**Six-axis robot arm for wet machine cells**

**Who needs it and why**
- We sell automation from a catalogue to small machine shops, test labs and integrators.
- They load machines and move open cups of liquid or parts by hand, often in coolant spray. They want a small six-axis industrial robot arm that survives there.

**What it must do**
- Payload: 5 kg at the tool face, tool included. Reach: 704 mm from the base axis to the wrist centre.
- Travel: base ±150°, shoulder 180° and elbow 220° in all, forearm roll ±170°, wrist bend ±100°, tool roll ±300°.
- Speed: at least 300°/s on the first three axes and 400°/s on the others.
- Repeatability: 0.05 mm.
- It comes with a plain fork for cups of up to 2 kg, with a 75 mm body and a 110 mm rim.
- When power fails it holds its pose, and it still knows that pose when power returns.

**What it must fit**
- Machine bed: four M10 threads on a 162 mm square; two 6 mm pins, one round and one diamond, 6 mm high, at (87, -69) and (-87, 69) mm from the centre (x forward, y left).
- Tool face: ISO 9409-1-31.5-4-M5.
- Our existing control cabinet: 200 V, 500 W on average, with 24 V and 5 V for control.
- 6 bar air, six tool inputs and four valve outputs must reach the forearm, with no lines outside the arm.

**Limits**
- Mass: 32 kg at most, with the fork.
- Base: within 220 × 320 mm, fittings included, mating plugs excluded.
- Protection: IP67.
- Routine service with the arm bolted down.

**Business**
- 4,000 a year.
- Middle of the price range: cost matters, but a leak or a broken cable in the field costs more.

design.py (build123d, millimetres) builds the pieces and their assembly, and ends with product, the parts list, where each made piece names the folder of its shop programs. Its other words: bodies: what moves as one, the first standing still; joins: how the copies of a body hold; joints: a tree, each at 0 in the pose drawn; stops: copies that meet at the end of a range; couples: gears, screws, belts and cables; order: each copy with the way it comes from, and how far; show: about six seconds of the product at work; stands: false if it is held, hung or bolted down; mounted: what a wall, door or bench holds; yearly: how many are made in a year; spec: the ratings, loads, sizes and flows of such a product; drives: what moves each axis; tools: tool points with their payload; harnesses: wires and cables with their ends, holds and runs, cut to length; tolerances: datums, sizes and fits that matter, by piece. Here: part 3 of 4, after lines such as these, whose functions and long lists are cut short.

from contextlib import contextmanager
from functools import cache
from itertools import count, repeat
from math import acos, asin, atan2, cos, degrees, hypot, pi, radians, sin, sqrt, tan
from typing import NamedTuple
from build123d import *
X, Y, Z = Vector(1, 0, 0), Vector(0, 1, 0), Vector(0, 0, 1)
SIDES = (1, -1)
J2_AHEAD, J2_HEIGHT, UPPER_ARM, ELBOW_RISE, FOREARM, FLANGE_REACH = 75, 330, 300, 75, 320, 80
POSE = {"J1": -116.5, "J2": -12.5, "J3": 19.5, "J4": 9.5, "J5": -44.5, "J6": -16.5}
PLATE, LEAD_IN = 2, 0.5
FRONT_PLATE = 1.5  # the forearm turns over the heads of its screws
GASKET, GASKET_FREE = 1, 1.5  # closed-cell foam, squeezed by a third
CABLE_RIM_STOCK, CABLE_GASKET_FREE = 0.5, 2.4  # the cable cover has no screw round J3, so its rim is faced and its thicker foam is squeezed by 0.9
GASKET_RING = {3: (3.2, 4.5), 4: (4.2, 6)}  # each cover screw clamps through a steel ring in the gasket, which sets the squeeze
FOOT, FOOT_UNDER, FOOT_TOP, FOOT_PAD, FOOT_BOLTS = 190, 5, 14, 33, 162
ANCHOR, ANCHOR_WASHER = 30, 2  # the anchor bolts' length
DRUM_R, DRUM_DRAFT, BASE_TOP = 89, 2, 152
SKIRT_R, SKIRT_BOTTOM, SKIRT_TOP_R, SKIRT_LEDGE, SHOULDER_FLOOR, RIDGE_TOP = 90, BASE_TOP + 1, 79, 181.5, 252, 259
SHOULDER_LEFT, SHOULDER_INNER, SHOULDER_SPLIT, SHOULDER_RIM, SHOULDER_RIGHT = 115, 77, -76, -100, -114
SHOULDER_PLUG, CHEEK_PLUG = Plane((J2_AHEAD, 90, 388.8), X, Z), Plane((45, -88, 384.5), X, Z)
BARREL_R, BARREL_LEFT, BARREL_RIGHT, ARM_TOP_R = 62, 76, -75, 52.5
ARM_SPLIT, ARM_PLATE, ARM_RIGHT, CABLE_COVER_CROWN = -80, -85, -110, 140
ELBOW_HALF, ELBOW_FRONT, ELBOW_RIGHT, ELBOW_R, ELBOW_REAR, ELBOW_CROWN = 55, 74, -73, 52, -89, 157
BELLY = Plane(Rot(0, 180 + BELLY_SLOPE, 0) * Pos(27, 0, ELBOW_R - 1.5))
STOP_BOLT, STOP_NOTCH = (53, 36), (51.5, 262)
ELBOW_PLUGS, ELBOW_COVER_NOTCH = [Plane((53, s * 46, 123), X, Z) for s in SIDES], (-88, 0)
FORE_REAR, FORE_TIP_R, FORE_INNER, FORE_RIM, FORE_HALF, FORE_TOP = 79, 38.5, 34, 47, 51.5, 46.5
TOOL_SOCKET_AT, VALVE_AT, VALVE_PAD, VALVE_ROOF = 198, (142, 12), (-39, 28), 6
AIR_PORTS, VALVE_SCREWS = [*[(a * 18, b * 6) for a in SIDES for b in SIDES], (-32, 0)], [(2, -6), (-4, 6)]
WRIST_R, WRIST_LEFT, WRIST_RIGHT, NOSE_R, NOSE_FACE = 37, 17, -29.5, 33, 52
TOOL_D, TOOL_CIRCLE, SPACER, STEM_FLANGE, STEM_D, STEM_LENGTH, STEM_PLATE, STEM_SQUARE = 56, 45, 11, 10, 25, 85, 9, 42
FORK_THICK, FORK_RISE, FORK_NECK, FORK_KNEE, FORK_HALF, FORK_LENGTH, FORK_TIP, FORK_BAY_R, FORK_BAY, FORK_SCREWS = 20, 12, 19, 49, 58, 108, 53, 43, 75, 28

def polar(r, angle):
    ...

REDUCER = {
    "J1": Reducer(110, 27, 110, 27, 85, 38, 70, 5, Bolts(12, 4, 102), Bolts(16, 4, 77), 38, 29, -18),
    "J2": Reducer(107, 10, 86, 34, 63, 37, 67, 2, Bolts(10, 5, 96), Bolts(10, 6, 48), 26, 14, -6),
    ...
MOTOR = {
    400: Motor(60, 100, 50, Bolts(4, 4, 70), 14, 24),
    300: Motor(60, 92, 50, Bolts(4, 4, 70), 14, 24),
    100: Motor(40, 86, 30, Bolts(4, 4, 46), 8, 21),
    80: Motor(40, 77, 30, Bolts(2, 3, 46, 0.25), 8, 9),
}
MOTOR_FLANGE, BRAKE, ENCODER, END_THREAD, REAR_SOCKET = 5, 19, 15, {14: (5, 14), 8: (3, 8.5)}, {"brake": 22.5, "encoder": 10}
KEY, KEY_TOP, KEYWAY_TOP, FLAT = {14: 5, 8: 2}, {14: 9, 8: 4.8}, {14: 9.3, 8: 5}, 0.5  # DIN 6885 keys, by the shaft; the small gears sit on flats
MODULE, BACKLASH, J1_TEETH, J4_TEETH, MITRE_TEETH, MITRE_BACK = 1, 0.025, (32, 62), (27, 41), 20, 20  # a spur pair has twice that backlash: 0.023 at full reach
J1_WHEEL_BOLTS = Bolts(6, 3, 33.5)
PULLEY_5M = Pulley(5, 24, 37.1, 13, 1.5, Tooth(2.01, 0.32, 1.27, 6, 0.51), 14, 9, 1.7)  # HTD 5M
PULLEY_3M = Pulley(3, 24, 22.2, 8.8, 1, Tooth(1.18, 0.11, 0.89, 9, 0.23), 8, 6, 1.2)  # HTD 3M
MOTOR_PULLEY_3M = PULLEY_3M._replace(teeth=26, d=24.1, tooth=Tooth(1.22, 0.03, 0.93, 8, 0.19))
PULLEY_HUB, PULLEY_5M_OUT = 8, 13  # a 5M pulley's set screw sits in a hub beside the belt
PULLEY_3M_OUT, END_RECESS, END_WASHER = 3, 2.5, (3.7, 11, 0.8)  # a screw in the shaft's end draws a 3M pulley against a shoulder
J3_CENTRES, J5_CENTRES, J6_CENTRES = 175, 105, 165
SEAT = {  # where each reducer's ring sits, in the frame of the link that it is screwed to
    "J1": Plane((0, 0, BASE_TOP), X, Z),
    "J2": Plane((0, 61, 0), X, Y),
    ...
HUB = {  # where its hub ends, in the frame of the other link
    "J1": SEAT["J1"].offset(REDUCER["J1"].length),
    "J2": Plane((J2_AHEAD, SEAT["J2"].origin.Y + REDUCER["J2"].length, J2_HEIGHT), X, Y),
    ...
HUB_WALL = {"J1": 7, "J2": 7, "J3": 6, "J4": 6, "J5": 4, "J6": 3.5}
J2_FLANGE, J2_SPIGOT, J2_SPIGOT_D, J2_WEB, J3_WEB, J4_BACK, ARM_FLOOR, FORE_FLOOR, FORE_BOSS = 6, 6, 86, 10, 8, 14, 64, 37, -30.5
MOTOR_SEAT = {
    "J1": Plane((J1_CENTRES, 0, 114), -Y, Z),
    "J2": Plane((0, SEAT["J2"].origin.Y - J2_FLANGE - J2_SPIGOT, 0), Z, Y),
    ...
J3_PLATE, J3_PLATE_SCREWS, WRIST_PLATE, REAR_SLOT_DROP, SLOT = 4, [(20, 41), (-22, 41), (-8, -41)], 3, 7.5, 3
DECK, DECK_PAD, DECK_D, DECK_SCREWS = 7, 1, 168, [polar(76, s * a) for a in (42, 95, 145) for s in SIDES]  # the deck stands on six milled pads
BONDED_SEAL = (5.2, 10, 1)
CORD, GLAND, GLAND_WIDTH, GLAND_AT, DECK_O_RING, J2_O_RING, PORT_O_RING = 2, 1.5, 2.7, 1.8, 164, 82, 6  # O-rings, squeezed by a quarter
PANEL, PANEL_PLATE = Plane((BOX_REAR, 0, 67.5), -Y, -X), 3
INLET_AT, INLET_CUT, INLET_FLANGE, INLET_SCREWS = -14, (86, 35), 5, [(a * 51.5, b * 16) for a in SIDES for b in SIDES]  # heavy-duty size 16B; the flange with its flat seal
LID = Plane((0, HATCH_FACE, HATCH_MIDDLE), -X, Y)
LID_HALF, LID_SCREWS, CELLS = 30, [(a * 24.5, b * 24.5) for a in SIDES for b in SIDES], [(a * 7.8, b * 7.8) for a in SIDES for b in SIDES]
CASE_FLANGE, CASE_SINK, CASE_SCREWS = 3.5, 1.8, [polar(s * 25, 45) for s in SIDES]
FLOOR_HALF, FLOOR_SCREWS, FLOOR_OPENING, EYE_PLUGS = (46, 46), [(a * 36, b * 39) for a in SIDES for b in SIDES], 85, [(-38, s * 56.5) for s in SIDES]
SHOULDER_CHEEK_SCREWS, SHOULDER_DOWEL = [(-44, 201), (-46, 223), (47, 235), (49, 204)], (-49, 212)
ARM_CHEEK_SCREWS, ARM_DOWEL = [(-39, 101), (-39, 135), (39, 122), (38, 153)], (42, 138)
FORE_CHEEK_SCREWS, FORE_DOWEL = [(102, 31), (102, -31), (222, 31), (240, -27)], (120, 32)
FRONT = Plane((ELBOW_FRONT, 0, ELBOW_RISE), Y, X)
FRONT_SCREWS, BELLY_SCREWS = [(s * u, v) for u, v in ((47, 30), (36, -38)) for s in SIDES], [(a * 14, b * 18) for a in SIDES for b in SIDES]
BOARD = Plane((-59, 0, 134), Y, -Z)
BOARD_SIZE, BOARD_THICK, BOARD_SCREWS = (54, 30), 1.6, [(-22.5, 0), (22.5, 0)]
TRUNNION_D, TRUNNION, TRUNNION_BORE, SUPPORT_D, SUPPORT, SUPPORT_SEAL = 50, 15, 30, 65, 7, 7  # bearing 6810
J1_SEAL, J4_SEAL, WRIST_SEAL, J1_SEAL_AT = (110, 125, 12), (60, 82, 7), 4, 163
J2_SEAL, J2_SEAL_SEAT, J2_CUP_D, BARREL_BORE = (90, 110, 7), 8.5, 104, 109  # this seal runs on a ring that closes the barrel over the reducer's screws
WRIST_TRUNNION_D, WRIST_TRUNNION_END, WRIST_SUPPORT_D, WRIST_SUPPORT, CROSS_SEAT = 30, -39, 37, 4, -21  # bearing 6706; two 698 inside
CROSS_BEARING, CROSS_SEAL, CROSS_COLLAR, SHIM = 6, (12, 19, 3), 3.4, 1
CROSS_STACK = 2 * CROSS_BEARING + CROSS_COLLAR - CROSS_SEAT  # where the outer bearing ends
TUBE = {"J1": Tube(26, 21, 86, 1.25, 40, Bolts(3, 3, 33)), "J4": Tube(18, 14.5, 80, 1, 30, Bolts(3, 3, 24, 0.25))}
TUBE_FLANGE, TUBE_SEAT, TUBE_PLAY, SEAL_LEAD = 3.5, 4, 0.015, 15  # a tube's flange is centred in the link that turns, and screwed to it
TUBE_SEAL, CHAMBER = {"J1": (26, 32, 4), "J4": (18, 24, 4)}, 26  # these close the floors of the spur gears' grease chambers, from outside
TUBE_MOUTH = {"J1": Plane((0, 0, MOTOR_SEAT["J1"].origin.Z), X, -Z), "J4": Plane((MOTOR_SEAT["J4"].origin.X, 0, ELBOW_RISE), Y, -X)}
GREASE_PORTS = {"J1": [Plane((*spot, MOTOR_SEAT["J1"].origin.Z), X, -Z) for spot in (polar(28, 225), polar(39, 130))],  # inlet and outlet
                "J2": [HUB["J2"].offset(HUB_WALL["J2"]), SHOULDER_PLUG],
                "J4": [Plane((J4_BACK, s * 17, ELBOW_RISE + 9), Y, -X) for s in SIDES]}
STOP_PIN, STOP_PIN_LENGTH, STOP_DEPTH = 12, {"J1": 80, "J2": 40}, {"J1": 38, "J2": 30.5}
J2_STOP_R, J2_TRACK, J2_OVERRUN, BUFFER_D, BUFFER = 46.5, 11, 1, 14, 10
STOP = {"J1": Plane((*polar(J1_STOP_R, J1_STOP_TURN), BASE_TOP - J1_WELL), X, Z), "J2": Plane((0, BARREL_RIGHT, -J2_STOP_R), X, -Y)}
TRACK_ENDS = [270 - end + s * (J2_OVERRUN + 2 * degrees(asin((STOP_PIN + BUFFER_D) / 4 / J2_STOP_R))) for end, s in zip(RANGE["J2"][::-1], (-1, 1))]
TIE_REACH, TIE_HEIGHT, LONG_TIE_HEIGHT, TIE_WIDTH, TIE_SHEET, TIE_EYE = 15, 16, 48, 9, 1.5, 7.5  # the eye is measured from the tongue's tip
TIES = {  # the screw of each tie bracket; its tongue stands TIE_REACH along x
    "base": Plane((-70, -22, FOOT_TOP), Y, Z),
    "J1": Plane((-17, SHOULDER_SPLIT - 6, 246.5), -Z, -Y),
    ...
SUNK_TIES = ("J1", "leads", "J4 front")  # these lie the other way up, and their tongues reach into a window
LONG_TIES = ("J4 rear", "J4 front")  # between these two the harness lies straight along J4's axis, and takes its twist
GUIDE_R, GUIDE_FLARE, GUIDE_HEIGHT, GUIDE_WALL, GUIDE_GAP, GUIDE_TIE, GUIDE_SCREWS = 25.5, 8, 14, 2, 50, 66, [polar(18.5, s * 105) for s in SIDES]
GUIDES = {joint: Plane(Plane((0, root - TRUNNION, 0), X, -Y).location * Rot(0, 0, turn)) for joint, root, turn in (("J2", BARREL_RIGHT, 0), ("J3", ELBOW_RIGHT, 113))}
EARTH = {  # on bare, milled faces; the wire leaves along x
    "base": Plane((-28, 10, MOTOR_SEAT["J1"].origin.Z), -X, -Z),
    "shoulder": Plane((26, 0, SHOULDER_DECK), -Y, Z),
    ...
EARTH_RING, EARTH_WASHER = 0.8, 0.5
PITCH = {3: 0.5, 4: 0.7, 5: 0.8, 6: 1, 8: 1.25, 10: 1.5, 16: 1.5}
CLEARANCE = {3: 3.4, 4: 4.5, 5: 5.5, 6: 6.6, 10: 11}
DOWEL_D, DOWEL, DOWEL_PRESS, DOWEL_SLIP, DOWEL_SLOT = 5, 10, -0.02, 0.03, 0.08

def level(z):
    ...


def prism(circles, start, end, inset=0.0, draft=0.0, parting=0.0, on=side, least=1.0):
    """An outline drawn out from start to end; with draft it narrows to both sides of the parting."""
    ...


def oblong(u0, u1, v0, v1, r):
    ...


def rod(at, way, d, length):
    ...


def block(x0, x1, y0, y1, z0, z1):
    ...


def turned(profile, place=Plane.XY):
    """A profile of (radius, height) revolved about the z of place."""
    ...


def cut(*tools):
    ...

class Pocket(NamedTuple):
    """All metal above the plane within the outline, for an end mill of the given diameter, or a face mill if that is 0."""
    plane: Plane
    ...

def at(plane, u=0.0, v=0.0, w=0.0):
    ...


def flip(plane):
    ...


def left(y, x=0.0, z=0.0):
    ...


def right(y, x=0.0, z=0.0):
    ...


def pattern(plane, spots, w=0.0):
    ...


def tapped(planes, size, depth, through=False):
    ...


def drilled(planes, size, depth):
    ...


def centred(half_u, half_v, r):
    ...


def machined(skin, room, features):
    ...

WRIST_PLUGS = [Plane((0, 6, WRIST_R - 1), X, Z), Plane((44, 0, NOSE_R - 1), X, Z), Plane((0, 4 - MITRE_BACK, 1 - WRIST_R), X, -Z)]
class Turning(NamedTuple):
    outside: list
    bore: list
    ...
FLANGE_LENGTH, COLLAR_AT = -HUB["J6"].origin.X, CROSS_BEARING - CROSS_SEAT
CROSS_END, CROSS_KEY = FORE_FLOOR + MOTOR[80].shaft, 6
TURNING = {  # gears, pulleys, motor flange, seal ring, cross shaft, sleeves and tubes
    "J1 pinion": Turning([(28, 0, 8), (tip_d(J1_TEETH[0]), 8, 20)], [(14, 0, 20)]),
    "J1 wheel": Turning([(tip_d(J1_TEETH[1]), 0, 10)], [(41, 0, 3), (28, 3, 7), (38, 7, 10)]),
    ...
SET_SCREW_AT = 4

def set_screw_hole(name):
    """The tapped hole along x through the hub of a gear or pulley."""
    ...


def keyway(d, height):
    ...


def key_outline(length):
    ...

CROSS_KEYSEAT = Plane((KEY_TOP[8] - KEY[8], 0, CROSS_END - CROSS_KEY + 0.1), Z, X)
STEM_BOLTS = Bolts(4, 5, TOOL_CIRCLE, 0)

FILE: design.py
def tool_extension_cuts():
    under, half = level(STEM_LENGTH - STEM_PLATE - 0.5), STEM_SQUARE / 2
    flats = [Pocket(under.rotated((0, 0, 90 * k)), oblong(half, half + 19, -32, 32, 9), STEM_PLATE + 0.5, 16) for k in range(4)]
    return [*drilled(pattern(flip(level(0)), STEM_BOLTS), 5, STEM_FLANGE), *flats, *drilled(pattern(level(STEM_LENGTH), [(FORK_RISE, s * FORK_SCREWS / 2) for s in SIDES]), 5, STEM_PLATE)]


def make_tool_extension():
    return machined(TURNING["Tool extension"].solid(), None, tool_extension_cuts())


def fork_cuts():
    return tapped([Plane((0, s * FORK_SCREWS / 2, FORK_THICK / 2), Y, -X) for s in SIDES], 5, 12.5)


def make_fork():
    half = [(0, FORK_NECK), (FORK_KNEE, FORK_HALF), (FORK_LENGTH, FORK_TIP)]
    with BuildPart() as fork:
        with BuildSketch() as plan:
            Polygon(*[(x, -y) for x, y in half], *half[::-1], align=None)
            with Locations((FORK_BAY + FORK_LENGTH / 2, 0)):
                SlotCenterToCenter(FORK_LENGTH, 2 * FORK_BAY_R, mode=Mode.SUBTRACT)
            fillet(plan.vertices().group_by(Axis.X)[-1], 2)
        extrude(amount=FORK_THICK)
        cut(*[hole.solid() for hole in fork_cuts()])
    return fork.part


# ---------------------------------------------------------------- bought parts, modelled simply
CAP_HEAD = {3: (5.5, 2.5), 4: (7, 3), 5: (8.5, 4), 6: (10, 5), 10: (16, 8)}  # ISO 4762: head and key
BUTTON_HEAD = {3: (5.7, 1.65, 2), 4: (7.6, 2.2, 2.5), 5: (9.5, 2.75, 3)}  # ISO 7380: head, height and key
PILOT_PLAY = 0.03


def hexagon(across, low, high):
    return Solid.extrude(Face(Wire.make_polygon([(*polar(across / sqrt(3), 60 * k), low) for k in range(6)])), Z * (high - low))


def simple(*solids, less=()):
    with BuildPart() as part:
        add(list(solids))
        if less:
            cut(*less)
    return part.part


def ring(bore, d, height, low=0.0):
    return turned([(bore / 2, low), (d / 2, low), (d / 2, low + height), (bore / 2, low + height)])


def bearing_ring(bore, d, width, outer):
    """The balls are drawn as a band on the inner ring, which runs in the outer ring's groove."""
    seat, play = (d / 2, 0.02) if outer else (bore / 2, 0)
    race, half = bore / 2 + 0.14 * (d - bore) + play, width / 4 + play
    band = [(race + rise, width / 2 + s * half) for s in (-1, 1) for rise in (0, 0.04 * (d - bore))[::-s]]
    return turned([(seat, 0), (race, 0), *band, (race, width), (seat, width)])


def shank(size, length):
    return [(0, -length), (0.38 * size, -length), (size / 2, 0.12 * size - length), (size / 2, 0)]


def cap_screw(size, length):
    head, key = CAP_HEAD[size]
    return simple(turned([*shank(size, length), (head / 2, 0), (head / 2, 0.9 * size), (head / 2 - 0.09 * size, size), (0, size)]), less=[hexagon(key, 0.45 * size, size)])


def button_screw(size, length):
    head, height, key = BUTTON_HEAD[size]
    return simple(turned([*shank(size, length), (head / 2, 0), (head / 2, 0.15 * height), (0.45 * head, 0.4 * height), (0.2 * head, height), (0, height)]), less=[hexagon(key, 0.4 * height, height)])


def set_screw(size, length):
    return simple(turned([*shank(size, length), (0, 0)]), less=[hexagon(size / 2, -0.39 * size, 0)])


def holes(spots, d, low, high):
    return [rod((u, v, low), Z, d, high - low) for u, v in spots]


def threads(spots, size, start, end, male=False, pitch=None):
    return [{"male": male, "d": size, "pitch": pitch or PITCH[size], "from": [u, v, start], "to": [u, v, end]} for u, v in spots]


def flatted(shaft, d, low, high):
    return simple(shaft, less=[block(d / 2 - FLAT, d, -d, d, low, high)])


def keyed(shaft, d, low, high):
    """A shaft with its key toward x, and a thread in its end. The key, DIN 6885 h9, seats on both flanks of the hub's JS9 keyway, as the drive reverses."""
    size, depth = END_THREAD[d]
    return simple(shaft, block(0, KEY_TOP[d], -KEY[d] / 2, KEY[d] / 2, low, high - 0.5), less=[rod((0, 0, high), -Z, size, depth)])


def end_thread(d, end):
    size, depth = END_THREAD[d]
    return threads([(0, 0)], size, end, end - depth)


def cam_size(unit):
    return unit.hub_bolts.circle / 2 - unit.hub_bolts.size - 2, min(unit.length - 4, 16)


def hub_thread(unit):
    return 2 * unit.hub_bolts.size + 3


def neck_d(unit):
    """The small input shafts have a shoulder for their wheel."""
    return max(unit.shaft_d, 10)


def rollers(unit):
    """Where the crossed rollers end."""
    return min(unit.body, unit.length) - 3


def reducer_ring(unit):
    """Circular spline and the outer race of the crossed roller bearing."""
    race, way_in = unit.hub_d / 2 + 0.05, neck_d(unit) / 2 + 0.05 if unit.shaft_end < 0 else 0
    pilot, top = unit.pilot_d / 2 - PILOT_PLAY / 2, rollers(unit)
    depths = [unit.pilot, *[depth for _, depth in unit.snout]]
    snout = [(way_in, -depths[-1]), *[(d / 2, -z) for (d, depth), above in zip(unit.snout, depths) for z in (above, depth)][::-1]]
    body = [(unit.body_d / 2, unit.flange), (unit.body_d / 2, unit.body)] if unit.body > unit.flange else []
    seams = [(unit.d / 2 - 0.4 * (step == 0), unit.flange * share + 0.4 * step) for share in (0.45, 0.75) for step in (-1, 0, 1)] if len(snout) > 1 else []
    profile = [*snout, (pilot, -unit.pilot), (pilot, 0), (unit.d / 2, 0), *seams, (unit.d / 2, unit.flange), *body, (race, unit.body),
               (race, top), (race + 1.5, top), (race + 1.5, top - 4), (race, top - 4), (race, 1), (way_in, 1)]
    return simple(turned(profile), less=holes(unit.ring_bolts.spots(), CLEARANCE[unit.ring_bolts.size], 0, unit.flange))


def reducer_hub(unit):
    """Flexspline, inner race and output flange."""
    r, (cam_r, cam_top) = unit.hub_d / 2 - PILOT_PLAY / 2, cam_size(unit)
    bore, top = neck_d(unit) / 2 + 0.05 if unit.shaft_end > 0 else unit.bore / 2 or 12, rollers(unit)
    boss = [(unit.boss[0] / 2, unit.length), (unit.boss[0] / 2, unit.length + unit.boss[1]), (bore, unit.length + unit.boss[1])] if unit.boss else [(bore, unit.length)]
    profile = [(cam_r + 0.1, 1.5), (r, 1.5), (r, top - 3.98), (r + 1.5, top - 3.98), (r + 1.5, top - 0.02), (r, top - 0.02), (r, unit.length),
               *boss, (bore, cam_top + 0.1), (cam_r + 0.1, cam_top + 0.1)]
    return simple(turned(profile), less=holes(unit.hub_bolts.spots(), unit.hub_bolts.size, unit.length - hub_thread(unit), unit.length))


def wave_generator(joint):
    unit = REDUCER[joint]
    cam_r, cam_top = cam_size(unit)
    low, high = sorted((unit.shaft_end, 2))
    body = simple(rod((0, 0, 1.1), Z, 2 * cam_r, cam_top - 1.1), rod((0, 0, low), Z, unit.shaft_d - 0.01, high - low), less=[rod((0, 0, low), Z, unit.bore, 80)] if unit.bore else ())
    if joint == "J1":
        return simple(body, less=holes(J1_WHEEL_BOLTS.spots(), 3, low, low + 8))
    if joint == "J2":
        web = MOTOR[400].shaft - J2_FLANGE - J2_SPIGOT
        return simple(simple(body, less=[keyway(unit.bore, web)]), ring(CLEARANCE[5], unit.bore + 2, cam_top - web, web))
    seat = (high - unit.wheel_seat, high) if low > 0 else (low, low + unit.wheel_seat)
    if neck_d(unit) > unit.shaft_d:
        body = simple(body, rod((0, 0, low if low > 0 else seat[1]), Z, neck_d(unit), high - low - unit.wheel_seat))
    return (keyed if low > 0 else flatted)(body, unit.shaft_d, *seat)


def motor_sections(motor):
    """Diameter of the stator, and where stator and brake end."""
    return min(motor.square, motor.bolts.circle - 8), BRAKE + ENCODER - motor.length, ENCODER - motor.length


def motor_stator(motor):
    d, back, _ = motor_sections(motor)
    return simple(prism(centred(motor.square / 2, motor.square / 2, motor.square / 12), -MOTOR_FLANGE, 0, on=level), rod((0, 0, back), Z, d - 0.4, -back), rod((0, 0, 0), Z, motor.pilot_d - PILOT_PLAY, 2.5),
                  less=[rod((0, 0, back), Z, motor.shaft_d + 0.06, 100), rod((0, 0, back + 4), Z, 0.55 * d + 1, -back - 11), *holes(motor.bolts.spots(), CLEARANCE[motor.bolts.size], -MOTOR_FLANGE, 0)])


def motor_rotor(motor):
    d, back, tail = motor_sections(motor)
    shaft = simple(rod((0, 0, tail - 5), Z, motor.shaft_d - 0.01, motor.shaft + 5 - tail), rod((0, 0, back + 4.1), Z, 0.55 * d, -back - 11.2))
    if motor == MOTOR[80]:
        return keyed(simple(shaft, rod((0, 0, PULLEY_3M_OUT), -Z, 11, 0.4)), motor.shaft_d, PULLEY_3M_OUT, motor.shaft)
    return (flatted if motor == MOTOR[100] else keyed)(shaft, motor.shaft_d, 4, motor.shaft)


def motor_end(motor, low, height, bore_depth, plug):
    """Brake or encoder, with the socket for a plug of (width, height, depth)."""
    d, mouth, middle = motor_sections(motor)[0], motor.square / 2, low + height / 2
    width, tall, deep = plug
    return simple(rod((0, 0, low), Z, d - 5, height), block(0, mouth, -width / 2 - 1.5, width / 2 + 1.5, middle - tall / 2 - 1.5, middle + tall / 2 + 1.5),
                  less=[rod((0, 0, low + height), -Z, motor.shaft_d + 1, bore_depth), block(mouth - deep, mouth, -width / 2, width / 2, middle - tall / 2, middle + tall / 2)])


def motor_tail(motor, low, height, bore_depth, plug):
    """The same with the socket in its rear face."""
    encoder, (width, tall, deep) = height == ENCODER, plug
    d, middle = (34, REAR_SOCKET["encoder"]) if encoder else (motor_sections(motor)[0] - 5, REAR_SOCKET["brake"])
    return simple(rod((0, 0, low), Z, d, height),
                  less=[rod((0, 0, low + height), -Z, motor.shaft_d + 1, bore_depth), block(middle - tall / 2, middle + tall / 2, -width / 2, width / 2, low, low + deep)])


def belt(driver, size, centres):
    """The belt's back, on the tips of the pulleys."""
    loop = [(0, 0, driver.d / 2), (centres, 0, size.d / 2)]
    return simple(prism(loop, -size.belt_width / 2, size.belt_width / 2, -size.belt_back, on=level), less=[prism(loop, -size.belt_width, size.belt_width, on=level)])

def mitre_gear():
    """The apex of its pitch cone is the origin."""
    r, lean = MODULE * MITRE_TEETH / 2, sqrt(0.5)
    flank = [(-1.25, 0.45), (-0.6, 0.62), (0, 0.84), (0.5, 1.08), (1.2, 1.55)]
    gap = [Vector(r + h * lean, s * t, r - h * lean) for s in SIDES for h, t in flank[::s]]
    gap = Solid.make_loft([Wire.make_polygon([p * share for p in gap]) for share in (0.55, 1.1)], ruled=True)
    blank = turned([(4, 7.3), (5.6, 7.3), (6.9, 6), (r + lean, r - lean), (8, 12), (8, MITRE_BACK), (4, MITRE_BACK)])
    return simple(blank, less=[*[gap.rotate(Axis.Z, 360 * (k + 0.5) / MITRE_TEETH) for k in range(MITRE_TEETH)], rod((0, 0, MITRE_BACK - SET_SCREW_AT), X, 3, 9)])


def lip_seal(bore, d, width):
    r, out = bore / 2, d / 2
    return simple(turned([(r + 0.8, 0), (out, 0), (out, width), (out - 1, width), (out - 1, 1), (r + 1.8, 1), (r + 1.2, width - 0.4), (r, width - 0.8), (r, width - 1.3)]))


def o_ring(bore):
    return Solid.make_torus((bore + CORD) / 2, CORD / 2)


def valve_block():
    """An O-ring lies in a recess round each port and screw."""
    recesses = holes(AIR_PORTS + VALVE_SCREWS, PORT_O_RING + 2 * CORD, -GLAND, 0)
    socket = block(VALVE_PAD[1] - 3, VALVE_PAD[1], -3.9, 3.9, -11.25, -6.75)
    return simple(prism(oblong(*VALVE_PAD, -14, 14, 2), -15, 0, on=level), less=[*recesses, socket, *holes(VALVE_SCREWS, 3, -8, 0), *holes(AIR_PORTS, 2.5, -5, 0)])


def battery_case():
    return simple(prism(centred(22.8, 22.8, 9), -CASE_FLANGE, 0, on=level), rod((0, 0, 0), -Z, 41, 55),
                  less=[rod((0, 0, 0), -Z, 38.2, 2), *holes(CELLS, 14.7, -52.3, 0), *holes(CASE_SCREWS, CLEARANCE[3], -CASE_FLANGE, 0),
                        *[prism([(u, v, 3.1), (1.2 * u, 1.2 * v, 3.1)], -CASE_SINK, 0, on=level) for u, v in CASE_SCREWS]])


def inlet_connector():
    return simple(prism(centred(56.5, 21.5, 4), 0, INLET_FLANGE, on=level), prism(centred(46.5, 21, 4), INLET_FLANGE, 27, on=level), prism(centred(42, 17, 2), -10, 0, on=level),
                  *[rod((s * 30, -24, 15), Y, 6, 48) for s in SIDES], less=[prism(centred(43, 17.5, 2), 19, 27, on=level), *holes(INLET_SCREWS, CLEARANCE[4], 0, INLET_FLANGE)])


def air_coupling():
    nipple = [(1.5, -12), (6, -12), (6, 20), (4.7, 21), (4.7, 23), (6, 24), (6, 26), (4.5, 28), (4.5, 33), (2.5, 33), (2.5, 0), (1.5, 0)]
    return simple(turned(nipple), simple(hexagon(17, 0, 14), less=[rod((0, 0, 0), Z, 8, 14)]))


GREASE_HOSE, FITTING, UNION_HEAD, UNION_TAIL = 6, 16, 8, 14


def grease_fitting():
    return simple(turned([*shank(6, 5), (4.8, 0), (4.8, FITTING), (0, FITTING)]), hexagon(10, 0, 8), less=[rod((0, 0, -5), Z, 3, FITTING + 5)])


def grease_union():
    return simple(rod((0, 0, 0), -Z, 10, UNION_TAIL), hexagon(14, 0, UNION_HEAD), less=[rod((0, 0, 0), -Z, 4, UNION_TAIL), rod((0, 0, 0), Z, 6, UNION_HEAD)])


# ---------------------------------------------------------------- pieces
SHAPES, PIECES = {}, {}
YELLOW, DARK, BLACK_STEEL = "#f6cd08 paint", "#24262e paint", "blackened steel"
CAST, DIE_CAST, BAR, SHEET = "aluminium A356", "aluminium A380", "aluminium 6061-T6", "aluminium 5052-H32"
NITRILE, GEAR_STEEL, SLEEVE_STEEL = "rubber NBR", "alloy steel 42CrMo4", "stainless steel 420"


def made(material, finish, *names):
    for name in names:
        folder = name.lower().replace(" ", "_")
        SHAPES[name], PIECES[name] = globals()["make_" + folder], {"folder": folder, "material": material, "finish": finish}


def bought(name, sold_as, shape, *sizes, **words):
    SHAPES[name], PIECES[name] = lambda: shape(*sizes), {"bought": sold_as, **words}
    return name


made(CAST, DARK, "Base")
made(CAST, "aluminium", "J1 gear case")
made(CAST, YELLOW, "Shoulder", "Shoulder cheek", "Upper arm", "Upper arm cheek", "Elbow housing", "Forearm", "Forearm cheek", "Wrist housing")
made(DIE_CAST, YELLOW, "Shoulder cover", "Belt cover", "Cable cover", "Elbow cover", "Forearm cover")
made(DIE_CAST, "aluminium", "Cable guide")
made(SHEET, YELLOW, "Shoulder cap", "Floor plate", "Elbow front plate", "Elbow hatch")
made(SHEET, DARK, "Battery lid")
made("steel DC01", DARK, "Bottom plate", "Connector plate")
made("steel DC01", "zinc steel", "Tie bracket")
made("mild steel S235", "zinc steel", "J3 motor plate", "Wrist motor plate")
made("foam", "black rubber", *[f"{name} gasket" for name in ("Bottom", "Connector", "Battery", "Floor", "Cap", "Hatch", "Shoulder", "Belt", "Cable", "Elbow", "Forearm")])
made(GEAR_STEEL, "steel", "J1 pinion", "J1 wheel", "J4 pinion", "J4 wheel", "Cross shaft", "J1 guide tube", "J4 guide tube")
made(GEAR_STEEL, BLACK_STEEL, "Tool flange")
made(BAR, "aluminium", "5M pulley", "3M motor pulley", "3M wrist pulley", "J2 motor flange", "Tool spacer", "Fork")
made(BAR, "#18181c paint", "Tool extension")
made(SLEEVE_STEEL, "stainless steel", "Trunnion sleeve", "Wrist sleeve", "J2 seal ring")
made("FR4", "green", "Battery board")
made("steel DC01", "zinc steel", "Long tie bracket")

# Each reducer comes with an O-ring in both of its mounting faces; these are left inside the unit
# All have gear sets of the full-length, high-torque series; those of J3, J5 and J6 reach into the pilot, and are 33, 28 and 46 long in all.
RATIO = {"J1": 50, "J2": 100, "J3": 80, "J4": 50, "J5": 80, "J6": 50}
REDUCER_GRAMS = {  # ring, hub and wave generator of the all-steel units
    "J1": (790, 980, 330), "J2": (820, 590, 90), "J3": (600, 320, 280), "J4": (280, 490, 190), "J5": (220, 170, 80), "J6": (290, 130, 100)}
for joint, size in (("J1", 25), ("J2", 25), ("J3", 20), ("J4", 17), ("J5", 14), ("J6", 14)):
    ring_grams, hub_grams, cam_grams = REDUCER_GRAMS[joint]
    unit, sold_as = REDUCER[joint], f"strain wave reducer size {size}, {RATIO[joint]}:1, high torque, {'open at the output' if joint == 'J2' else 'sealed'}, with crossed roller bearing ({joint})"
    bought(f"{joint} circular spline", sold_as, reducer_ring, unit, material="steel", finish=BLACK_STEEL, grams=ring_grams)
    bought(f"{joint} flexspline", sold_as, reducer_hub, unit, material="steel", finish=BLACK_STEEL, grams=hub_grams,
           threads=threads(unit.hub_bolts.spots(), unit.hub_bolts.size, unit.length, unit.length - hub_thread(unit)))
    bought(f"{joint} wave generator", sold_as, wave_generator, joint, material="steel", finish="steel", grams=cam_grams,
           threads=threads(J1_WHEEL_BOLTS.spots(), 3, unit.shaft_end, unit.shaft_end + 8) if joint == "J1" else end_thread(unit.shaft_d, unit.shaft_end) if unit.shaft_end > 0 else [])
for watts, torque, brake, grams in ((400, 1.27, 1.3, 1450), (300, 0.95, 1.3, 1250), (100, 0.32, 0.32, 560), (80, 0.25, 0.32, 490)):
    motor, sold_as = MOTOR[watts], f"AC servo motor 200 V {watts} W {torque} N m, 6000 rpm at most, with shaft seal, 24 V brake {brake} N m and absolute encoder"
    bought(f"Motor stator {watts} W", sold_as, motor_stator, motor, material="steel", finish="black paint", grams=0.55 * grams)
    bought(f"Motor rotor {watts} W", sold_as, motor_rotor, motor, material="steel", finish="steel", grams=0.2 * grams, threads=[] if watts == 100 else end_thread(motor.shaft_d, motor.shaft))
    end = motor_tail if watts == 300 else motor_end
    bought(f"Motor brake {watts} W", sold_as, end, motor, ENCODER - motor.length, BRAKE, BRAKE, (10.2, 7.2, 6), material="steel", finish="dark grey paint", grams=0.21 * grams)
    bought(f"Motor encoder {watts} W", sold_as, end, motor, -motor.length, ENCODER, 6, (9.1, 4.5, 3), material="PBT-GF30", finish="red plastic", grams=0.04 * grams)
for number, bore, d, width, grams in ((6810, TRUNNION_D, SUPPORT_D, SUPPORT, 52), (6706, WRIST_TRUNNION_D, WRIST_SUPPORT_D, WRIST_SUPPORT, 8), (698, 8, 19, 6, 7)):
    sold_as = "BEARING 698" if number == 698 else f"ball bearing {number} {bore} x {d} x {width}"
    bought(f"Bearing {number} inner ring", sold_as, bearing_ring, bore, d, width, False, material="steel", finish="steel", grams=0.35 * grams)
    bought(f"Bearing {number} outer ring", sold_as, bearing_ring, bore, d, width, True, material="steel", finish="steel", grams=0.65 * grams)
for name, sizes in (("J1 seal", J1_SEAL), ("J2 seal", J2_SEAL), ("J4 seal", J4_SEAL), ("Trunnion seal", (TRUNNION_D, SUPPORT_D, SUPPORT_SEAL)), ("Wrist seal", (WRIST_TRUNNION_D, WRIST_SUPPORT_D, WRIST_SEAL)),
                    ("J1 tube seal", TUBE_SEAL["J1"]), ("J4 tube seal", TUBE_SEAL["J4"]), ("Cross shaft seal", CROSS_SEAL)):
    bought(name, "radial shaft seal {} x {} x {} NBR, with dust lip".format(*sizes), lip_seal, *sizes, material=NITRILE, finish="black rubber")
for joint, driver, size, centres in (("J3", PULLEY_5M, PULLEY_5M, J3_CENTRES), ("J5", MOTOR_PULLEY_3M, PULLEY_3M, J5_CENTRES), ("J6", MOTOR_PULLEY_3M, PULLEY_3M, J6_CENTRES)):
    bought(f"{joint} belt", f"toothed belt HTD {2 * centres + (driver.teeth + size.teeth) * size.pitch // 2}-{size.pitch}M-{size.belt_width}", belt, driver, size, centres, material="rubber CR", finish="black rubber")
bought("Mitre gear", "mitre gear module 1, 20 teeth, bore 8, case-hardened and lapped", mitre_gear, material="steel", finish="steel",
       threads=[{"male": False, "d": 3, "pitch": PITCH[3], "from": [8, 0, MITRE_BACK - SET_SCREW_AT], "to": [3.5, 0, MITRE_BACK - SET_SCREW_AT]}])
bought("Circlip", "circlip DIN 472 19 x 1", lambda: simple(ring(16, 20, 1), less=[block(0, 12, -2, 2, 0, 1)]), material="spring steel", finish=BLACK_STEEL, flexible=True)
bought("Dowel", f"ISO2338 {DOWEL_D}x{DOWEL}", Turning([(DOWEL_D, 0, DOWEL)], [], 0.5).solid)
PULLEY_SPACER = FORE_FLOOR + PULLEY_3M_OUT - CROSS_STACK
bought("Pulley spacer", f"spacer ring 8.1 x 11 x {PULLEY_SPACER:g}", ring, 8.1, 11, PULLEY_SPACER, material="steel", finish="steel")
bought("Pulley washer", "washer DIN 9021 {} x {} x {}".format(*END_WASHER), ring, *END_WASHER, material="steel", finish="zinc steel")
bought("Pulley key", f"parallel key DIN 6885 A {KEY[8]} x {KEY[8]} x {CROSS_KEY}", lambda: prism(key_outline(CROSS_KEY), 0, KEY[8], on=level), material="steel", finish="steel")
bought("Gear shim", "shim ring 8.1 x 11 x 1, picked in steps of 0.05", ring, 8.1, 11, SHIM, material="steel", finish="steel")
bought("Bonded seal", "bonded sealing washer M5, steel and NBR", ring, *BONDED_SEAL, material="steel", finish="zinc steel")
bought("Toothed washer", "serrated lock washer DIN 6798 A 4.3", ring, 4.3, 8, EARTH_WASHER, material="spring steel", finish="zinc steel")
bought("Anchor washer", "ISO7089 M10", ring, 10.5, 20, ANCHOR_WASHER, finish="zinc steel")
for joint, length in STOP_PIN_LENGTH.items():
    bought(f"{joint} stop pin", f"parallel pin ISO 2338 {STOP_PIN} m6 x {length}, cold-drawn stainless, not hardened", Turning([(STOP_PIN, 0, length)], [], 0.5).solid, material="stainless steel 304", finish="stainless steel")
bought("J2 stop buffer", f"polyurethane buffer {BUFFER_D} x {BUFFER}, 95 Shore A", rod, (0, 0, 0), Z, BUFFER_D, BUFFER, material="TPU", finish="#c9cfe0 plastic")
for size, (bore, d) in GASKET_RING.items():
    bought(f"Spacer ring M{size}", f"spacer ring {bore} x {d} x {GASKET}", ring, bore, d, GASKET, material="stainless steel 304", finish="stainless steel")
bought("Spacer ring M4, high", "spacer ring {} x {} x {}".format(*GASKET_RING[4], GASKET + CABLE_RIM_STOCK), ring, *GASKET_RING[4], GASKET + CABLE_RIM_STOCK, material="stainless steel 304", finish="stainless steel")
bought("Stop collar", "spacer sleeve 6.2 x 11 x 4", ring, 6.2, 11, 4, material="steel", finish=BLACK_STEEL)
bought("Stop pad", "self-adhesive polyurethane bumper 4 x 16 x 2", block, -2, 2, -8, 8, 0, 2, material="TPU", finish="#c9cfe0 plastic")
bought("Cell", "CELL AA", turned, [(0, 0), (7.15, 0), (7.15, 49.1), (2.55, 49.1), (2.55, 50.3), (0, 50.3)])
bought("Battery case", "panel battery holder 4 x AA, 6 V, with leads", battery_case, material="ABS", finish="black plastic", grams=25)
bought("Battery contact cap", "panel battery holder 4 x AA, 6 V, with leads", rod, (0, 0, 0), -Z, 38, 2, material="ABS", finish="black plastic", grams=4)
# Air couplings, grease fittings and unions, vent, port plugs and tool socket are sold with their seals, which are not drawn
bought("Inlet connector", "modular heavy-duty connector size 16B in bulkhead housing, four slots, crimp contacts: double module 20 x 16 A 500 V (EEE), module 17 x 10 A 160 V (DDD), "
       "high-density module 25 x 4 A 50 V, earth terminal and screen clamp on the frame", inlet_connector, material="aluminium", finish="aluminium", grams=230)
bought("Air coupling", "bulkhead air coupling M12 x 1 for 3 mm hose", air_coupling, material="brass", finish="nickel", grams=35, threads=threads([(0, 0)], 12, 0, -12, True, 1))
bought("Breather vent", "membrane vent plug M6, IP68", lambda: simple(turned([*shank(6, 6), (0, 0)]), hexagon(10, 0, 4), less=[rod((0, 0, -6), Z, 2.5, 8)]),
       material="stainless steel 304", finish="stainless steel", threads=threads([(0, 0)], 6, 0, -6, True))
bought("Coupling nut", "ISO4035 M12x1", lambda: simple(hexagon(18, 0, 6), less=[rod((0, 0, 0), Z, 12, 6)]))
bought("Grease fitting", f"push-in fitting M6 for {GREASE_HOSE} mm hose", grease_fitting, material="brass", finish="nickel", threads=threads([(0, 0)], 6, 0, -5, True))
bought("Grease union", f"bulkhead union M10 x 1, push-in for {GREASE_HOSE} mm hose to female M6", grease_union, material="brass", finish="nickel",
       threads=threads([(0, 0)], 10, 0, -UNION_TAIL, True, 1) + threads([(0, 0)], 6, UNION_HEAD, 0))
bought("Union nut", "lock nut M10 x 1, 14 across", lambda: simple(hexagon(14, 0, 4), less=[rod((0, 0, 0), Z, 10, 4)]), material="brass", finish="nickel", threads=threads([(0, 0)], 10, 0, 4, pitch=1))
bought("Valve block", "manifold with two 5/2 solenoid valves 24 V 0.5 W", valve_block, material="aluminium", finish="light grey paint", grams=70, threads=threads(VALVE_SCREWS, 3, -GLAND, -8))
for name, bore in (("Gear case O-ring", DECK_O_RING), ("Port O-ring", PORT_O_RING), ("J2 flange O-ring", J2_O_RING), ("J1 motor O-ring", MOTOR[400].pilot_d), ("J4 motor O-ring", MOTOR[100].pilot_d)):
    bought(name, f"ORING {bore}x{CORD}", o_ring, bore, material=NITRILE, finish="black rubber")
bought("Port plug", "blanking plug M5", lambda: simple(turned([*shank(5, 4), (3.75, 0), (3.75, 2.5), (0, 2.5)]), less=[hexagon(2.5, 0.5, 2.5)]), material="brass", finish="nickel", threads=threads([(0, 0)], 5, 0, -4, True))
bought("Tool socket", "M12 panel socket, 12 poles, M16 x 1.5, with cap and rear header",
       lambda: simple(turned([*shank(16, 8), (10, 0), (10, 15), (9, 16), (0, 16)]), hexagon(22, 0, 4), less=[block(-5.15, 5.15, -1.55, 1.55, -8, -5.5)]),
       material="brass", finish="nickel", grams=30, threads=threads([(0, 0)], 16, 0, -8, True))
# All screws but the earth screws go in with medium thread lock, which also seals the through holes; set, pulley and bracket screws come coated.
# Cover screws take 1 N m (M4) and 0.4 N m (M3); reducer screws are 12.9.
for size, lengths in {3: (8, 10, 12, 16, 25), 4: (8, 10, 12, 16, 20, 22, 35), 5: (16, 20, 30), 6: (16, 20)}.items():
    for length in lengths:
        bought(f"Cap screw M{size}x{length}", f"ISO4762 M{size}x{length}", cap_screw, size, length, finish=BLACK_STEEL)
for size, length in ((3, 5), (3, 6), (3, 8), (4, 10), (5, 16)):
    bought(f"Button screw M{size}x{length}", f"ISO7380 M{size}x{length}", button_screw, size, length, finish=BLACK_STEEL)
for size, length in ((3, 4), (4, 5)):
    bought(f"Set screw M{size}, thread lock", f"ISO4026 M{size}x{length}", set_screw, size, length, finish=BLACK_STEEL)
bought("Pulley screw, thread lock", "ISO7380 M3x8", button_screw, 3, 8, finish=BLACK_STEEL)
for length in (12, 20):
    bought(f"Tool screw M5x{length}", f"ISO4762 M5x{length}", cap_screw, 5, length, finish="stainless steel")
bought("Bracket screw, thread lock", "ISO7380 M4x6", button_screw, 4, 6, finish=BLACK_STEEL)
bought("Inner cover screw", "ISO7380 M4x12", button_screw, 4, 12, finish=YELLOW)
bought("Earth screw", "ISO7380 M4x8", button_screw, 4, 8, finish="zinc steel")
bought("Anchor bolt", f"ISO4762 M10x{ANCHOR}", cap_screw, 10, ANCHOR, finish=BLACK_STEEL)
bought("Grease plug", "ISO4026 M6x6", set_screw, 6, 6, finish="zinc steel")
bought("Eyebolt plug", "ISO4026 M8x8", set_screw, 8, 8, finish=YELLOW)
bought("Blanking plug", "ISO4026 M4x5", set_screw, 4, 5, finish="zinc steel")  # in the holes for the user's equipment

# ---------------------------------------------------------------- places and order of assembly
BASE = Pos(0, 0, ANCHOR - FOOT_TOP - ANCHOR_WASHER) * Rot(0, 0, -90)  # the face of the machine bed; the bolts' tips are at z = 0
SHOULDER = BASE * Rot(0, 0, POSE["J1"])
ARM = SHOULDER * Pos(J2_AHEAD, 0, J2_HEIGHT) * Rot(0, POSE["J2"], 0)
ELBOW = ARM * Pos(0, 0, UPPER_ARM) * Rot(0, -POSE["J3"], 0)
FORE = ELBOW * Pos(0, 0, ELBOW_RISE) * Rot(POSE["J4"], 0, 0)
WRIST = FORE * Pos(FOREARM, 0, 0) * Rot(0, -POSE["J5"], 0)
FLANGE = WRIST * Pos(FLANGE_REACH, 0, 0) * Rot(POSE["J6"], 0, 0)
FRAME = {"base": BASE, "shoulder": SHOULDER, "upper arm": ARM, "elbow": ELBOW, "forearm": FORE, "wrist": WRIST, "flange": FLANGE}
PLACES, BODIES, JOINS, STEPS, COPY = {}, {link: [] for link in FRAME}, [], [[]], {}


def on(link, plane=Plane.XY):
    """A plane of a link, in the product's frame."""
    return Plane(FRAME[link] * Location(plane))


def spun(plane, angle):
    return Plane(plane.origin, plane.x_dir.rotate(Axis((0, 0, 0), plane.z_dir), angle), plane.z_dir)


def place(piece, body, *planes):
    names = []
    for plane in planes:
        PLACES.setdefault(piece, []).append(Location(plane))
        names.append(f"{piece}-{len(PLACES[piece])}")
    BODIES.setdefault(body, []).extend(names)
    return names


def step(names, way=None, travel=40, **words):
    STEPS[-1].append({"put": names, **({"from": list(way), "travel": travel} if way is not None else {}), **words})
    return names[0]


def put(piece, body, plane, way=None, travel=40):
    """One copy, which comes down its plane's z unless another way is given."""
    return step(place(piece, body, plane), plane.z_dir if way is None else way, travel)


def screws(piece, body, planes, travel=None, aside=None):
    """Copies that go in side by side; aside is the way from which they are brought over their holes."""
    names, way, travel = place(piece, body, *planes), planes[0].z_dir, travel or int(piece.rpartition("x")[2]) + 2
    return step(names, path=[list(way * travel), list(aside)]) if aside else step(names, way, travel)


@contextmanager
def group(name, way, travel, aside=None):
    """What is built on the bench, and then brought in as one."""
    STEPS.append([])
    yield
    steps = STEPS.pop()
    STEPS[-1].append({"group": name, "steps": [{"put": steps[0]["put"]}, *steps[1:]]})
    if aside:
        step([f"@{name}"], path=[list(way * travel), list(aside)])
    else:
        step([f"@{name}"], way, travel)


def pressed(copy, into):
    """Seals are sold 0.2 over their bore, and are drawn at its size"""
    JOINS.append([copy, into, "press"])


def fit_motor(joint, watts, link, turn=0.0):
    seat = on(link, MOTOR_SEAT[joint])
    fixed = [place(f"Motor {part} {watts} W", link, seat)[0] for part in ("stator", "brake", "encoder")]
    rotor = place(f"Motor rotor {watts} W", f"{joint} rotor", spun(seat, turn))
    COPY.update(zip((f"{joint} {part}" for part in ("stator", "brake", "encoder", "rotor")), fixed + rotor))
    step(fixed + rotor)
    return spun(seat, turn)


def motor_screws(joint, watts, link, length):
    screws(f"Cap screw M{MOTOR[watts].bolts.size}x{length}", link, [flip(p) for p in pattern(on(link, MOTOR_SEAT[joint]), MOTOR[watts].bolts, -MOTOR_FLANGE)])


def fit_reducer(joint, link, other, turn=0.0):
    seat = on(link, SEAT[joint])
    hub = on(other, HUB[joint]).offset(-REDUCER[joint].length)
    step(place(f"{joint} circular spline", link, seat) + place(f"{joint} flexspline", other, hub) + place(f"{joint} wave generator", f"{joint} wave", spun(seat, turn)), seat.z_dir, 40)
    return spun(seat, turn)


def ring_screws(joint, link, length):
    unit = REDUCER[joint]
    screws(f"Cap screw M{unit.ring_bolts.size}x{length}", link, pattern(on(link, SEAT[joint]), unit.ring_bolts, unit.flange))


def hub_screws(joint, link, length, **way_in):
    bolts = REDUCER[joint].hub_bolts
    screws(f"Cap screw M{bolts.size}x{length}", link, pattern(on(link, HUB[joint]), bolts, HUB_WALL[joint]), **way_in)


def lock(body, plane, height, shaft_d, size, travel=12):
    """The set screw of a wheel, its tip on the shaft's key or flat. Every wheel goes on with retaining compound, against fretting."""
    tip = KEY_TOP[shaft_d] if shaft_d == 14 else shaft_d / 2 - FLAT
    put(f"Set screw M{size}, thread lock", body, Plane(plane.from_local_coords((tip + size + 1, 0, height)), plane.z_dir, plane.x_dir), travel=travel)


def fit_wheel(piece, body, plane, way=None):
    COPY[f"{body} wheel"], hole = put(piece, body, plane, way, 25), set_screw_hole(piece)
    lock(body, plane, hole.plane.origin.Z, TURNING[piece].bore[0][0], hole.d)


def fit_small_pulley(body, shoulder):
    """The rim of a motor's pulley lies at the shaft's shoulder, that of the other at the shaft's end."""
    end = shoulder.offset(PULLEY_3M.width)
    piece, plane = ("3M motor pulley", shoulder) if "rotor" in body else ("3M wrist pulley", flip(end))
    COPY[f"{body} wheel"] = put(piece, body, plane, shoulder.z_dir, 25)
    put("Pulley washer", body, end.offset(-END_RECESS), travel=10)
    screws("Pulley screw, thread lock", body, [end.offset(END_WASHER[2] - END_RECESS)], 12)


def fit_belt(joint, link, size, middle, toward):
    seat = on(link, MOTOR_SEAT[joint])
    step(place(f"{joint} belt", link, Plane(seat.offset(middle).origin, on(link, Plane((0, 0, 0), z_dir=toward)).z_dir, seat.z_dir)), in_place="wound")


def fit_bearing(number, plane, housing, shaft, way):
    """housing and shaft: (body, copy). The outer ring is shut in between a shoulder and a seal or circlip, and a trunnion's sleeve floats in its inner ring."""
    outer, inner = place(f"Bearing {number} outer ring", housing[0], plane) + place(f"Bearing {number} inner ring", shaft[0], plane)
    step([outer, inner], way, 30)
    pressed(outer, housing[1])
    if "sleeve" not in shaft[1]:
        pressed(inner, shaft[1])


def fit_sleeve(piece, link, casting, y):
    COPY[f"{link} sleeve"] = put(piece, link, on(link, right(y)), travel=20)
    JOINS.append([COPY[f"{link} sleeve"], casting, "glue"])


def fit_stop(joint, link, casting):
    pressed(put(f"{joint} stop pin", link, on(link, STOP[joint]).offset(-STOP_DEPTH[joint]), travel=STOP_PIN_LENGTH[joint]), casting)


def fit_tube(joint, link, screw, **way_in):
    """The flange goes in with flange sealant."""
    hub = on(link, HUB[joint])
    put(f"{joint} guide tube", link, hub.offset(TUBE_SEAT), -hub.z_dir, 50)
    screws(screw, link, pattern(hub, TUBE[joint].bolts, HUB_WALL[joint]), **way_in)


def seal_chamber(joint, link, casting):
    """The seal goes on last, in plain view, over the greased taper of the guide tube."""
    mouth = on(link, TUBE_MOUTH[joint])
    pressed(put(f"{joint} tube seal", link, flip(mouth.offset(-LEAD_IN)), mouth.z_dir, 130), casting)


def seal_motor(joint, link):
    put(f"{joint} motor O-ring", link, on(link, MOTOR_SEAT[joint]).offset(GLAND / 2))


def fit_dowel(link, copy, plane):
    pressed(put("Dowel", link, on(link, plane).offset(-5.5), travel=12), copy)


def fit_tie(name, link):
    plane = on(link, TIES[name])
    piece, travel = ("Long tie bracket", 60) if name in LONG_TIES else ("Tie bracket", 25)
    COPY[f"{name} tie"] = put(piece, link, flip(plane.offset(TIE_SHEET)) if name in SUNK_TIES else plane, plane.z_dir, travel)
    screws("Bracket screw, thread lock", link, [plane.offset(TIE_SHEET)], 8)


def fit_guide(joint, link):
    plane = on(link, GUIDES[joint])
    COPY[f"{joint} guide"] = put("Cable guide", link, flip(plane.offset(GUIDE_HEIGHT)), plane.z_dir, 25)
    screws("Button screw M3x8", link, pattern(plane, GUIDE_SCREWS, GUIDE_WALL), 22)


def fit_earth(link):
    seat = on(link, EARTH[link]).offset(EARTH_RING)
    with group(f"{link} earth screw", seat.z_dir, 12):
        COPY[f"{link} earth"] = put("Earth screw", link, seat.offset(EARTH_WASHER))
        put("Toothed washer", link, seat, -seat.z_dir, 10)


def lined(link, plane, gasket_piece, cover, thread, spots, mirrored=False):
    """Rings and gasket are stuck to their cover, so that none drops into the arm when it is opened. A mirrored gasket lies the other way up."""
    rings, sunk = (f"{thread}, high", (CABLE_GASKET_FREE + GASKET - CABLE_RIM_STOCK) / 2) if cover == "Cable cover" else (thread, GASKET_FREE)
    cover = put(cover, link, plane.offset(GASKET))
    for names in (place(f"Spacer ring {rings}", link, *pattern(plane, spots)), place(gasket_piece, link, flip(plane.offset(GASKET)) if mirrored else plane.offset(GASKET - sunk))):
        step(names, -plane.z_dir, 5)
        JOINS.extend([name, cover, "glue"] for name in names)


def close(link, plane, gasket_piece, cover, screw, spots, seat=PLATE, mirrored=False, aside=None):
    """A cover with its gasket, and its screws, on a face."""
    plane, spots = on(link, plane), [(u, -v) for u, v in spots] if mirrored else spots
    with group(f"{cover.lower()} {len(PLACES.get(cover, [])) + 1}", plane.z_dir, 6 if aside else 60, aside):
        lined(link, plane, gasket_piece, cover, screw.split()[-1][:2], spots, mirrored)
    screws(screw, link, pattern(plane, spots, GASKET + seat), aside=aside)


def link_way(link, way):
    return on(link, Plane((0, 0, 0), z_dir=way)).z_dir


# base and J1
step(place("Base", "base", on("base")))
fit_tie("base", "base")

with group("J1 drive", Z, 160):
    put("J1 gear case", "base", on("base"))
    put("Gear case O-ring", "base", on("base", level(BASE_TOP - GLAND_AT - GLAND_WIDTH / 2)), travel=10)
    screws("Grease fitting", "base", [on("base", port) for port in GREASE_PORTS["J1"]], 10)
    fit_stop("J1", "base", "J1 gear case-1")  # its well is packed with grease
    with group("J1 motor", -Z, 40):
        fit_wheel("J1 pinion", "J1 rotor", fit_motor("J1", 400, "base", 180 / J1_TEETH[0]).offset(4))
        seal_motor("J1", "base")
    motor_screws("J1", 400, "base", 12)
    put("Battery board", "base", on("base", BOARD))
    screws("Button screw M3x8", "base", pattern(on("base", BOARD), BOARD_SCREWS, BOARD_THICK))
    fit_earth("base")
screws("Bonded seal", "base", pattern(on("base", level(BASE_TOP)), DECK_SCREWS), 5)
screws("Cap screw M5x20", "base", pattern(on("base", level(BASE_TOP)), DECK_SCREWS, BONDED_SEAL[2]))
with group("J1 reducer", Z, 40):
    shaft = fit_reducer("J1", "base", "shoulder").offset(REDUCER["J1"].shaft_end)
    COPY["J1 wave wheel"] = put("J1 wheel", "J1 wave", shaft.offset(-7), -Z)
    screws("Cap screw M3x10", "J1 wave", pattern(flip(shaft.offset(-4)), J1_WHEEL_BOLTS))
ring_screws("J1", "base", 35)
with group("shoulder", Z, 90):
    put("Shoulder", "shoulder", on("shoulder"))
    pressed(put("J1 seal", "shoulder", on("shoulder", level(J1_SEAL_AT)), -Z), "Shoulder-1")
    fit_tube("J1", "shoulder", "Button screw M3x6")
    seat = on("shoulder", left(SHOULDER_INNER + J2_SEAL_SEAT - J2_SEAL[2], J2_AHEAD, J2_HEIGHT))
    pressed(put("J2 seal", "shoulder", seat, -seat.z_dir, 20), "Shoulder-1")
    # J2's grease goes in under the cap, passes wave generator, teeth and rollers, and leaves the sealed cup at the top.
    for port, proud in zip(GREASE_PORTS["J2"], (0, 1.5)):
        put("Grease plug", "shoulder", on("shoulder", port).offset(proud), travel=10)
hub_screws("J1", "shoulder", 16)
seal_chamber("J1", "base", "J1 gear case-1")
fit_earth("shoulder")
screws("Eyebolt plug", "shoulder", pattern(on("shoulder", level(SHOULDER_FLOOR - 0.5)), EYE_PLUGS), 12)
JOINS.append([put("Stop pad", "shoulder", on("shoulder", at(level(RIDGE_TOP), 49.5, -10))), "Shoulder-1", "glue"])

# upper arm and J2. Each of the three cheeks goes on with anaerobic flange sealant, metal on metal; the film is not drawn
TO_LEFT = link_way("shoulder", Y)
with group("upper arm", -TO_LEFT, 40):
    put("Upper arm", "upper arm", on("upper arm"))
    fit_sleeve("Trunnion sleeve", "upper arm", "Upper arm-1", BARREL_RIGHT)
    fit_stop("J2", "upper arm", "Upper arm-1")
    with group("J2 drive", TO_LEFT, 140):
        put("J2 motor flange", "upper arm", spun(fit_motor("J2", 400, "upper arm"), 90))
        motor_screws("J2", 400, "upper arm", 10)
        put("J2 flange O-ring", "upper arm", on("upper arm", MOTOR_SEAT["J2"]).offset(GLAND_AT + GLAND_WIDTH / 2), -TO_LEFT, 110)
        cam = fit_reducer("J2", "upper arm", "shoulder", -90).offset(cam_size(REDUCER["J2"])[1])
        screws("Cap screw M5x16", "J2 wave", [cam], 40)  # draws the wave generator onto the end of the motor's shaft
    ring_screws("J2", "upper arm", 30)
    seat = on("upper arm", SEAT["J2"]).offset(REDUCER["J2"].flange + TURNING["J2 seal ring"].outside[-1][2])
    JOINS.append([put("J2 seal ring", "upper arm", flip(seat), TO_LEFT), "Upper arm-1", "glue"])  # retaining compound of medium strength holds and seals it
BODIES["J2 rotor"] += BODIES.pop("J2 wave")
hub_screws("J2", "shoulder", 20)
fit_dowel("shoulder", "Shoulder-1", right(SHOULDER_SPLIT, *SHOULDER_DOWEL))
with group("shoulder cheek", -TO_LEFT, 40):
    put("Shoulder cheek", "shoulder", on("shoulder"))
    put("Blanking plug", "shoulder", on("shoulder", CHEEK_PLUG), travel=8)
    mouth = on("shoulder", right(SHOULDER_SPLIT, J2_AHEAD, J2_HEIGHT))
    fit_bearing(6810, mouth.offset(SUPPORT_SEAL), ("shoulder", "Shoulder cheek-1"), ("upper arm", COPY["upper arm sleeve"]), TO_LEFT)
    pressed(put("Trunnion seal", "shoulder", mouth, TO_LEFT), "Shoulder cheek-1")
    for end in TRACK_ENDS:
        JOINS.append([put("J2 stop buffer", "shoulder", flip(at(mouth, *polar(J2_STOP_R, end), J2_TRACK)), travel=15), "Shoulder cheek-1", "glue"])
screws("Button screw M5x16", "shoulder", pattern(on("shoulder", right(TIES["shoulder"].origin.Y)), SHOULDER_CHEEK_SCREWS))
fit_tie("J1", "shoulder")
fit_tie("shoulder", "shoulder")
fit_guide("J2", "upper arm")

# elbow with J3 and J4
AHEAD = link_way("elbow", X)
with group("elbow", -TO_LEFT, 50):
    put("Elbow housing", "elbow", on("elbow"))
    fit_sleeve("Trunnion sleeve", "elbow", "Elbow housing-1", ELBOW_RIGHT)
    screws("Grease plug", "elbow", [on("elbow", port) for port in GREASE_PORTS["J4"]], 10)
    fit_earth("elbow")
    screws("Blanking plug", "elbow", [on("elbow", plane) for plane in ELBOW_PLUGS], 8)
    close("elbow", BELLY, "Hatch gasket", "Elbow hatch", "Cap screw M3x8", BELLY_SCREWS)
    shaft = fit_reducer("J3", "elbow", "upper arm")
    ring_screws("J3", "elbow", 25)
    with group("J4 reducer", AHEAD, 60):
        fit_wheel("J4 wheel", "J4 wave", flip(fit_reducer("J4", "elbow", "forearm", -90).offset(REDUCER["J4"].shaft_end + 16)))
    ring_screws("J4", "elbow", 22)
    with group("J4 motor", -AHEAD, 130):
        fit_wheel("J4 pinion", "J4 rotor", fit_motor("J4", 100, "elbow", 90).offset(4))
        seal_motor("J4", "elbow")
    motor_screws("J4", 100, "elbow", 12)
    pressed(put("J4 seal", "elbow", flip(on("elbow", FRONT)), AHEAD), "Elbow housing-1")
    put("Elbow front plate", "elbow", on("elbow", FRONT))
    screws("Button screw M4x10", "elbow", pattern(on("elbow", FRONT), FRONT_SCREWS, FRONT_PLATE))
    put("Stop collar", "elbow", on("elbow", left(ELBOW_HALF, *STOP_BOLT)))
    screws("Cap screw M6x16", "elbow", [on("elbow", left(ELBOW_HALF + 4, *STOP_BOLT))])
hub_screws("J3", "upper arm", 12)
fit_dowel("upper arm", "Upper arm-1", right(ARM_SPLIT, *ARM_DOWEL))
with group("upper arm cheek", -TO_LEFT, 40):
    put("Upper arm cheek", "upper arm", on("upper arm"))
    mouth = on("upper arm", right(ELBOW_RIGHT - 1, 0, UPPER_ARM))
    fit_bearing(6810, mouth.offset(SUPPORT_SEAL), ("upper arm", "Upper arm cheek-1"), ("elbow", COPY["elbow sleeve"]), TO_LEFT)
    pressed(put("Trunnion seal", "upper arm", mouth, TO_LEFT), "Upper arm cheek-1")
screws("Button screw M5x16", "upper arm", pattern(on("upper arm", right(ARM_PLATE)), ARM_CHEEK_SCREWS))
fit_tie("leads", "upper arm")
fit_tie("arm", "upper arm")
fit_earth("upper arm")
fit_guide("J3", "elbow")
fit_wheel("5M pulley", "J3 wave", flip(shaft.offset(REDUCER["J3"].shaft_end - PULLEY_HUB)), TO_LEFT)

# forearm and wrist
ACROSS, FORE_UP = link_way("forearm", Y), link_way("forearm", Z)
with group("forearm", AHEAD, 80):
    put("Forearm", "forearm", on("forearm"))
    fit_tube("J4", "forearm", "Button screw M3x5", travel=30, aside=ACROSS * 90)
    fit_earth("forearm")
# The forearm is still empty here, and a straight driver up to 150 long stands inside it for the hub screws.
hub_screws("J4", "forearm", 12, travel=30, aside=ACROSS * 90)
seal_chamber("J4", "elbow", "Elbow housing-1")
fit_tie("J4 rear", "elbow")
fit_tie("J4 front", "forearm")
valves = on("forearm", at(level(FORE_TOP), *VALVE_AT))
with group("valves", -FORE_UP, 12, aside=ACROSS * 80):
    put("Valve block", "forearm", valves.offset(-VALVE_ROOF))
    step(place("Port O-ring", "forearm", *pattern(valves, AIR_PORTS + VALVE_SCREWS, -VALVE_ROOF - GLAND / 2)), FORE_UP, 10)
screws("Cap screw M3x12", "forearm", pattern(valves, VALVE_SCREWS), 50)
screws("Port plug", "forearm", pattern(valves, AIR_PORTS), 8)
put("Tool socket", "forearm", on("forearm", at(level(FORE_TOP), TOOL_SOCKET_AT)))
cross = on("wrist", Plane((0, 0, 0), -Z, -Y))
with group("wrist", -ACROSS, 40):
    put("Wrist housing", "wrist", on("wrist"))
    fit_sleeve("Wrist sleeve", "wrist", "Wrist housing-1", WRIST_RIGHT)
    seats = ("wrist", "Wrist housing-1"), ("J6 cross shaft", "Cross shaft-1")
    fit_bearing(698, cross.offset(-CROSS_SEAT), *seats, -ACROSS)
    pressed(put("Cross shaft seal", "wrist", flip(cross.offset(COLLAR_AT + (CROSS_COLLAR + CROSS_SEAL[2]) / 2)), -ACROSS), "Wrist housing-1")
    with group("cross shaft", -ACROSS, 40):
        put("Cross shaft", "J6 cross shaft", cross)
        fit_bearing(698, cross.offset(COLLAR_AT + CROSS_COLLAR), *seats, -ACROSS)
    JOINS.append([put("Circlip", "wrist", cross.offset(CROSS_STACK + 0.05)), "Wrist housing-1", "snap"])
    put("Gear shim", "J6 cross shaft", cross.offset(MITRE_BACK), ACROSS)  # the two shims set the mesh, and take its thrust
    put("Mitre gear", "J6 cross shaft", cross, ACROSS)
    lock("J6 cross shaft", cross, MITRE_BACK - SET_SCREW_AT, 8, 3, 40)
    with group("J6 reducer", link_way("wrist", X), 60):
        apex = fit_reducer("J6", "wrist", "flange", 180 / MITRE_TEETH).offset(-NOSE_FACE)
        put("Gear shim", "J6 wave", apex.offset(MITRE_BACK), -apex.z_dir)
        put("Mitre gear", "J6 wave", apex, -apex.z_dir)
        lock("J6 wave", apex, MITRE_BACK - SET_SCREW_AT, 8, 3)
    ring_screws("J6", "wrist", 25)
    shaft = fit_reducer("J5", "wrist", "forearm", 180 + POSE["J5"])
    ring_screws("J5", "wrist", 16)
    for plug in WRIST_PLUGS:
        put("Grease plug", "wrist", on("wrist", plug), travel=10)
hub_screws("J5", "forearm", 10)
fit_dowel("forearm", "Forearm-1", right(-FORE_INNER, *FORE_DOWEL))
with group("forearm cheek", -ACROSS, 40):
    put("Forearm cheek", "forearm", on("forearm"))
    mouth = on("forearm", right(FORE_BOSS, FOREARM))
    fit_bearing(6706, mouth.offset(WRIST_SEAL), ("forearm", "Forearm cheek-1"), ("wrist", COPY["wrist sleeve"]), ACROSS)
    pressed(put("Wrist seal", "forearm", mouth, ACROSS), "Forearm cheek-1")
screws("Cap screw M4x12", "forearm", pattern(on("forearm", right(-FORE_FLOOR)), FORE_CHEEK_SCREWS))
put("Pulley spacer", "J6 cross shaft", cross.offset(CROSS_STACK))
put("Pulley key", "J6 cross shaft", Plane(cross.location * CROSS_KEYSEAT.location), -ACROSS, 15)
fit_small_pulley("J5 wave", shaft.offset(FORE_FLOOR + PULLEY_3M_OUT - WRIST_LEFT))
fit_small_pulley("J6 cross shaft", cross.offset(FORE_FLOOR + PULLEY_3M_OUT))

# battery case; the harness goes in after it, plugs first, from the base upward, and belt motors and connector plate close the way behind it
panel, lid = on("base", PANEL), on("base", LID)
put("Battery case", "base", lid, travel=60)
screws("Button screw M3x8", "base", pattern(lid, CASE_SCREWS, -CASE_SINK))
with group("J3 motor", TO_LEFT, 120):
    shaft = fit_motor("J3", 300, "upper arm")
    put("J3 motor plate", "upper arm", shaft)
    motor_screws("J3", 300, "upper arm", 10)
    fit_wheel("5M pulley", "J3 rotor", shaft.offset(PULLEY_5M_OUT))
screws("Cap screw M4x12", "upper arm", pattern(shaft, J3_PLATE_SCREWS, J3_PLATE))
